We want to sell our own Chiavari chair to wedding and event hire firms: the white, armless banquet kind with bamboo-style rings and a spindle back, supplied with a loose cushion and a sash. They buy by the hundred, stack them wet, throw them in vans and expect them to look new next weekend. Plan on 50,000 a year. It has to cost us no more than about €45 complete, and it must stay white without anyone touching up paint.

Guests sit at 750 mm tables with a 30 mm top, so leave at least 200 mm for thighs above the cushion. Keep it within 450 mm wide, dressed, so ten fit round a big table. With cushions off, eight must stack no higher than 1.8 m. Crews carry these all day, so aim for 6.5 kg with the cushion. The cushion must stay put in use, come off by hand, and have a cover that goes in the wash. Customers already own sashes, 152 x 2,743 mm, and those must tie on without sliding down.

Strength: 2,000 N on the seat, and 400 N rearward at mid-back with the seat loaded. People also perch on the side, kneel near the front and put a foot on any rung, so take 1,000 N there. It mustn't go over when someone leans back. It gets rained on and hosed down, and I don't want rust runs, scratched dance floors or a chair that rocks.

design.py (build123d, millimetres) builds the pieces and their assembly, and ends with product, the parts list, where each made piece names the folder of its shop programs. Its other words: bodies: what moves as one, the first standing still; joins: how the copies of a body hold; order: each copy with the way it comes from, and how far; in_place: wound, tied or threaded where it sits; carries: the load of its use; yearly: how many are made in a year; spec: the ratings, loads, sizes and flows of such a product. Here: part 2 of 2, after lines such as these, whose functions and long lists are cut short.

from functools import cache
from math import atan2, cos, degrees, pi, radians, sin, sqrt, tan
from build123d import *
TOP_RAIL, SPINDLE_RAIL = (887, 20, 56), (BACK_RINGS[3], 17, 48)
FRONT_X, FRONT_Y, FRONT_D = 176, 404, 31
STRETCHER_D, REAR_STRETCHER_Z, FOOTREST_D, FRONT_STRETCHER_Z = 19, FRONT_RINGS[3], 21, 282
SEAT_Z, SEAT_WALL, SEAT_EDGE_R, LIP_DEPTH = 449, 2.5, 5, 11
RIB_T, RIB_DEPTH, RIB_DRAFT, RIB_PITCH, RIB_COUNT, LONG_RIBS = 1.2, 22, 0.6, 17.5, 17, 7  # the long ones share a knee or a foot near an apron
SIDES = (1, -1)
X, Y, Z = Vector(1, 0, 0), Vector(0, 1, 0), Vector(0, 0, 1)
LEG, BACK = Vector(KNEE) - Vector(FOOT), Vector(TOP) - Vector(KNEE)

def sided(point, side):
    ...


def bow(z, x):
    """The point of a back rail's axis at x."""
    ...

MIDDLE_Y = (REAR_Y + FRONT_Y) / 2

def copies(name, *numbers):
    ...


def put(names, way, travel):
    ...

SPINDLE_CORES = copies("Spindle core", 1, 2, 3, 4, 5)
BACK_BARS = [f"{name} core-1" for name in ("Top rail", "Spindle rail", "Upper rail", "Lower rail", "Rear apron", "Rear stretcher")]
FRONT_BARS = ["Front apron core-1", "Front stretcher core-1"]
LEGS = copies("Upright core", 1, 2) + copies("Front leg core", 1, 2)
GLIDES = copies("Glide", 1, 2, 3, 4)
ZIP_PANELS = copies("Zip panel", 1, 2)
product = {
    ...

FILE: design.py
    "order": [  # frames and braces are moulded round their cores at the step that puts them
        put(["Spindle rail core-1"], Z, 30), put(SPINDLE_CORES, Z, 30), put(["Top rail core-1"], BACK.normalized(), 30),
        {"group": "rear apron", "steps": [{"put": ["Rear apron core-1"]}, put(copies("Rail pad", 1, 2), Y, 30)]},
        {"group": "rear stretcher", "steps": [{"put": ["Rear stretcher core-1"]}, put(copies("Rear brace pin", 1, 2), Y, 30)]},
        put(BACK_BARS[2:4], Y, 30), put(["@rear apron"], Y, 30), put(["@rear stretcher"], Y, 30),
        put(LEGS[:1], X, 30), put(LEGS[1:2], -X, 30),
        *[put([core], sided(BACK, s).normalized(), 30) for core, s in zip(copies("Finial core", 1, 2), SIDES)],
        put(["Back frame-1"], Y, 30),
        *[step for n in (1, 2) for step in (
            {"group": f"rail {n}", "steps": [{"put": [f"Side rail-{n}"]}, put([f"Rail flange-{n}"], -Y, 30), put([f"Rail flange-{n + 2}"], Y, 30)]},
            {"group": f"brace {n}", "steps": [{"put": [f"Brace core-{n}"]}, put([f"Side brace-{n}"], Z, 30)]},
            put([f"@brace {n}"], Y, 40))],  # the jig holds the braces level
        {"group": "front", "steps": [
            {"put": FRONT_BARS}, put(copies("Rail pad", 3, 4), -Y, 30), put(LEGS[2:3], X, 30), put(LEGS[3:], -X, 30),
            put(copies("Core cap", 1, 2), Z, 30), put(copies("Front brace pin", 1, 2), -Y, 30), put(["Front frame-1"], Y, 30)]},
        put(["@front"], Y, 60), put(["@rail 1"], Z, 50), put(["@rail 2"], Z, 50),
        # The screws are tightened with the feet on a flat plate, before the epoxy sets
        *[put(copies(name, *numbers), way, 17) for numbers, way in (((1, 2, 3, 4), Y), ((5, 6, 7, 8), -Y)) for name in ("Washer", "Rail screw")],
        {"put": ["Seat-1"], "path": [[0, 0, 40], [0, 450, 0]]},
        put(copies("Seat screw", 1, 2, 3, 4), -Z, 40),
        *[put([glide], -sided(LEG, s).normalized(), 30) for glide, s in zip(GLIDES, SIDES)], put(GLIDES[2:], -Z, 30),
        {"group": "cushion", "steps": [  # the cover is sewn first, with its straps, and the boards and the rolled foam go in through the zip
            {"put": ZIP_PANELS}, put(["Zip-1"], Y, 20), put(["Cover border-1"], Y, 20),
            put(["Cover bottom-1"], -Z, 30), *[put([half], Z, 50) for half in copies("Cushion board", 1, 2)],
            put(["Foam-1"], Z, 50), put(["Cover top-1"], Z, 30)]},
        {"put": ["@cushion"], "path": [[0, 0, 5], [0, 450, 0]]},
        {"put": ["Strap-1", "Strap-2"], "in_place": "wound"},
        {"put": ["Sash-1"], "in_place": "tied"},
    ],
    "carries": [{"on": ["Seat-1"], "newtons": 2000}],  # the sitter's weight comes through the cushion
    "spec": {"size": [404, 475, 920], "loads": [
        {"on": "Back frame-1", "newtons": 400, "way": [0, -1, 0], "at": list(bow(SPINDLE_RAIL[0], 0))},
        {"on": "Seat-1", "newtons": 1000, "way": [0, 0, -1], "at": [150, MIDDLE_Y + RIB_PITCH, SEAT_Z]},  # perched on the side
        {"on": "Front frame-1", "newtons": 1000, "way": [0, 0, -1], "at": [0, FRONT_Y, FRONT_STRETCHER_Z + FOOTREST_D / 2]}]},  # a foot on the rung
}
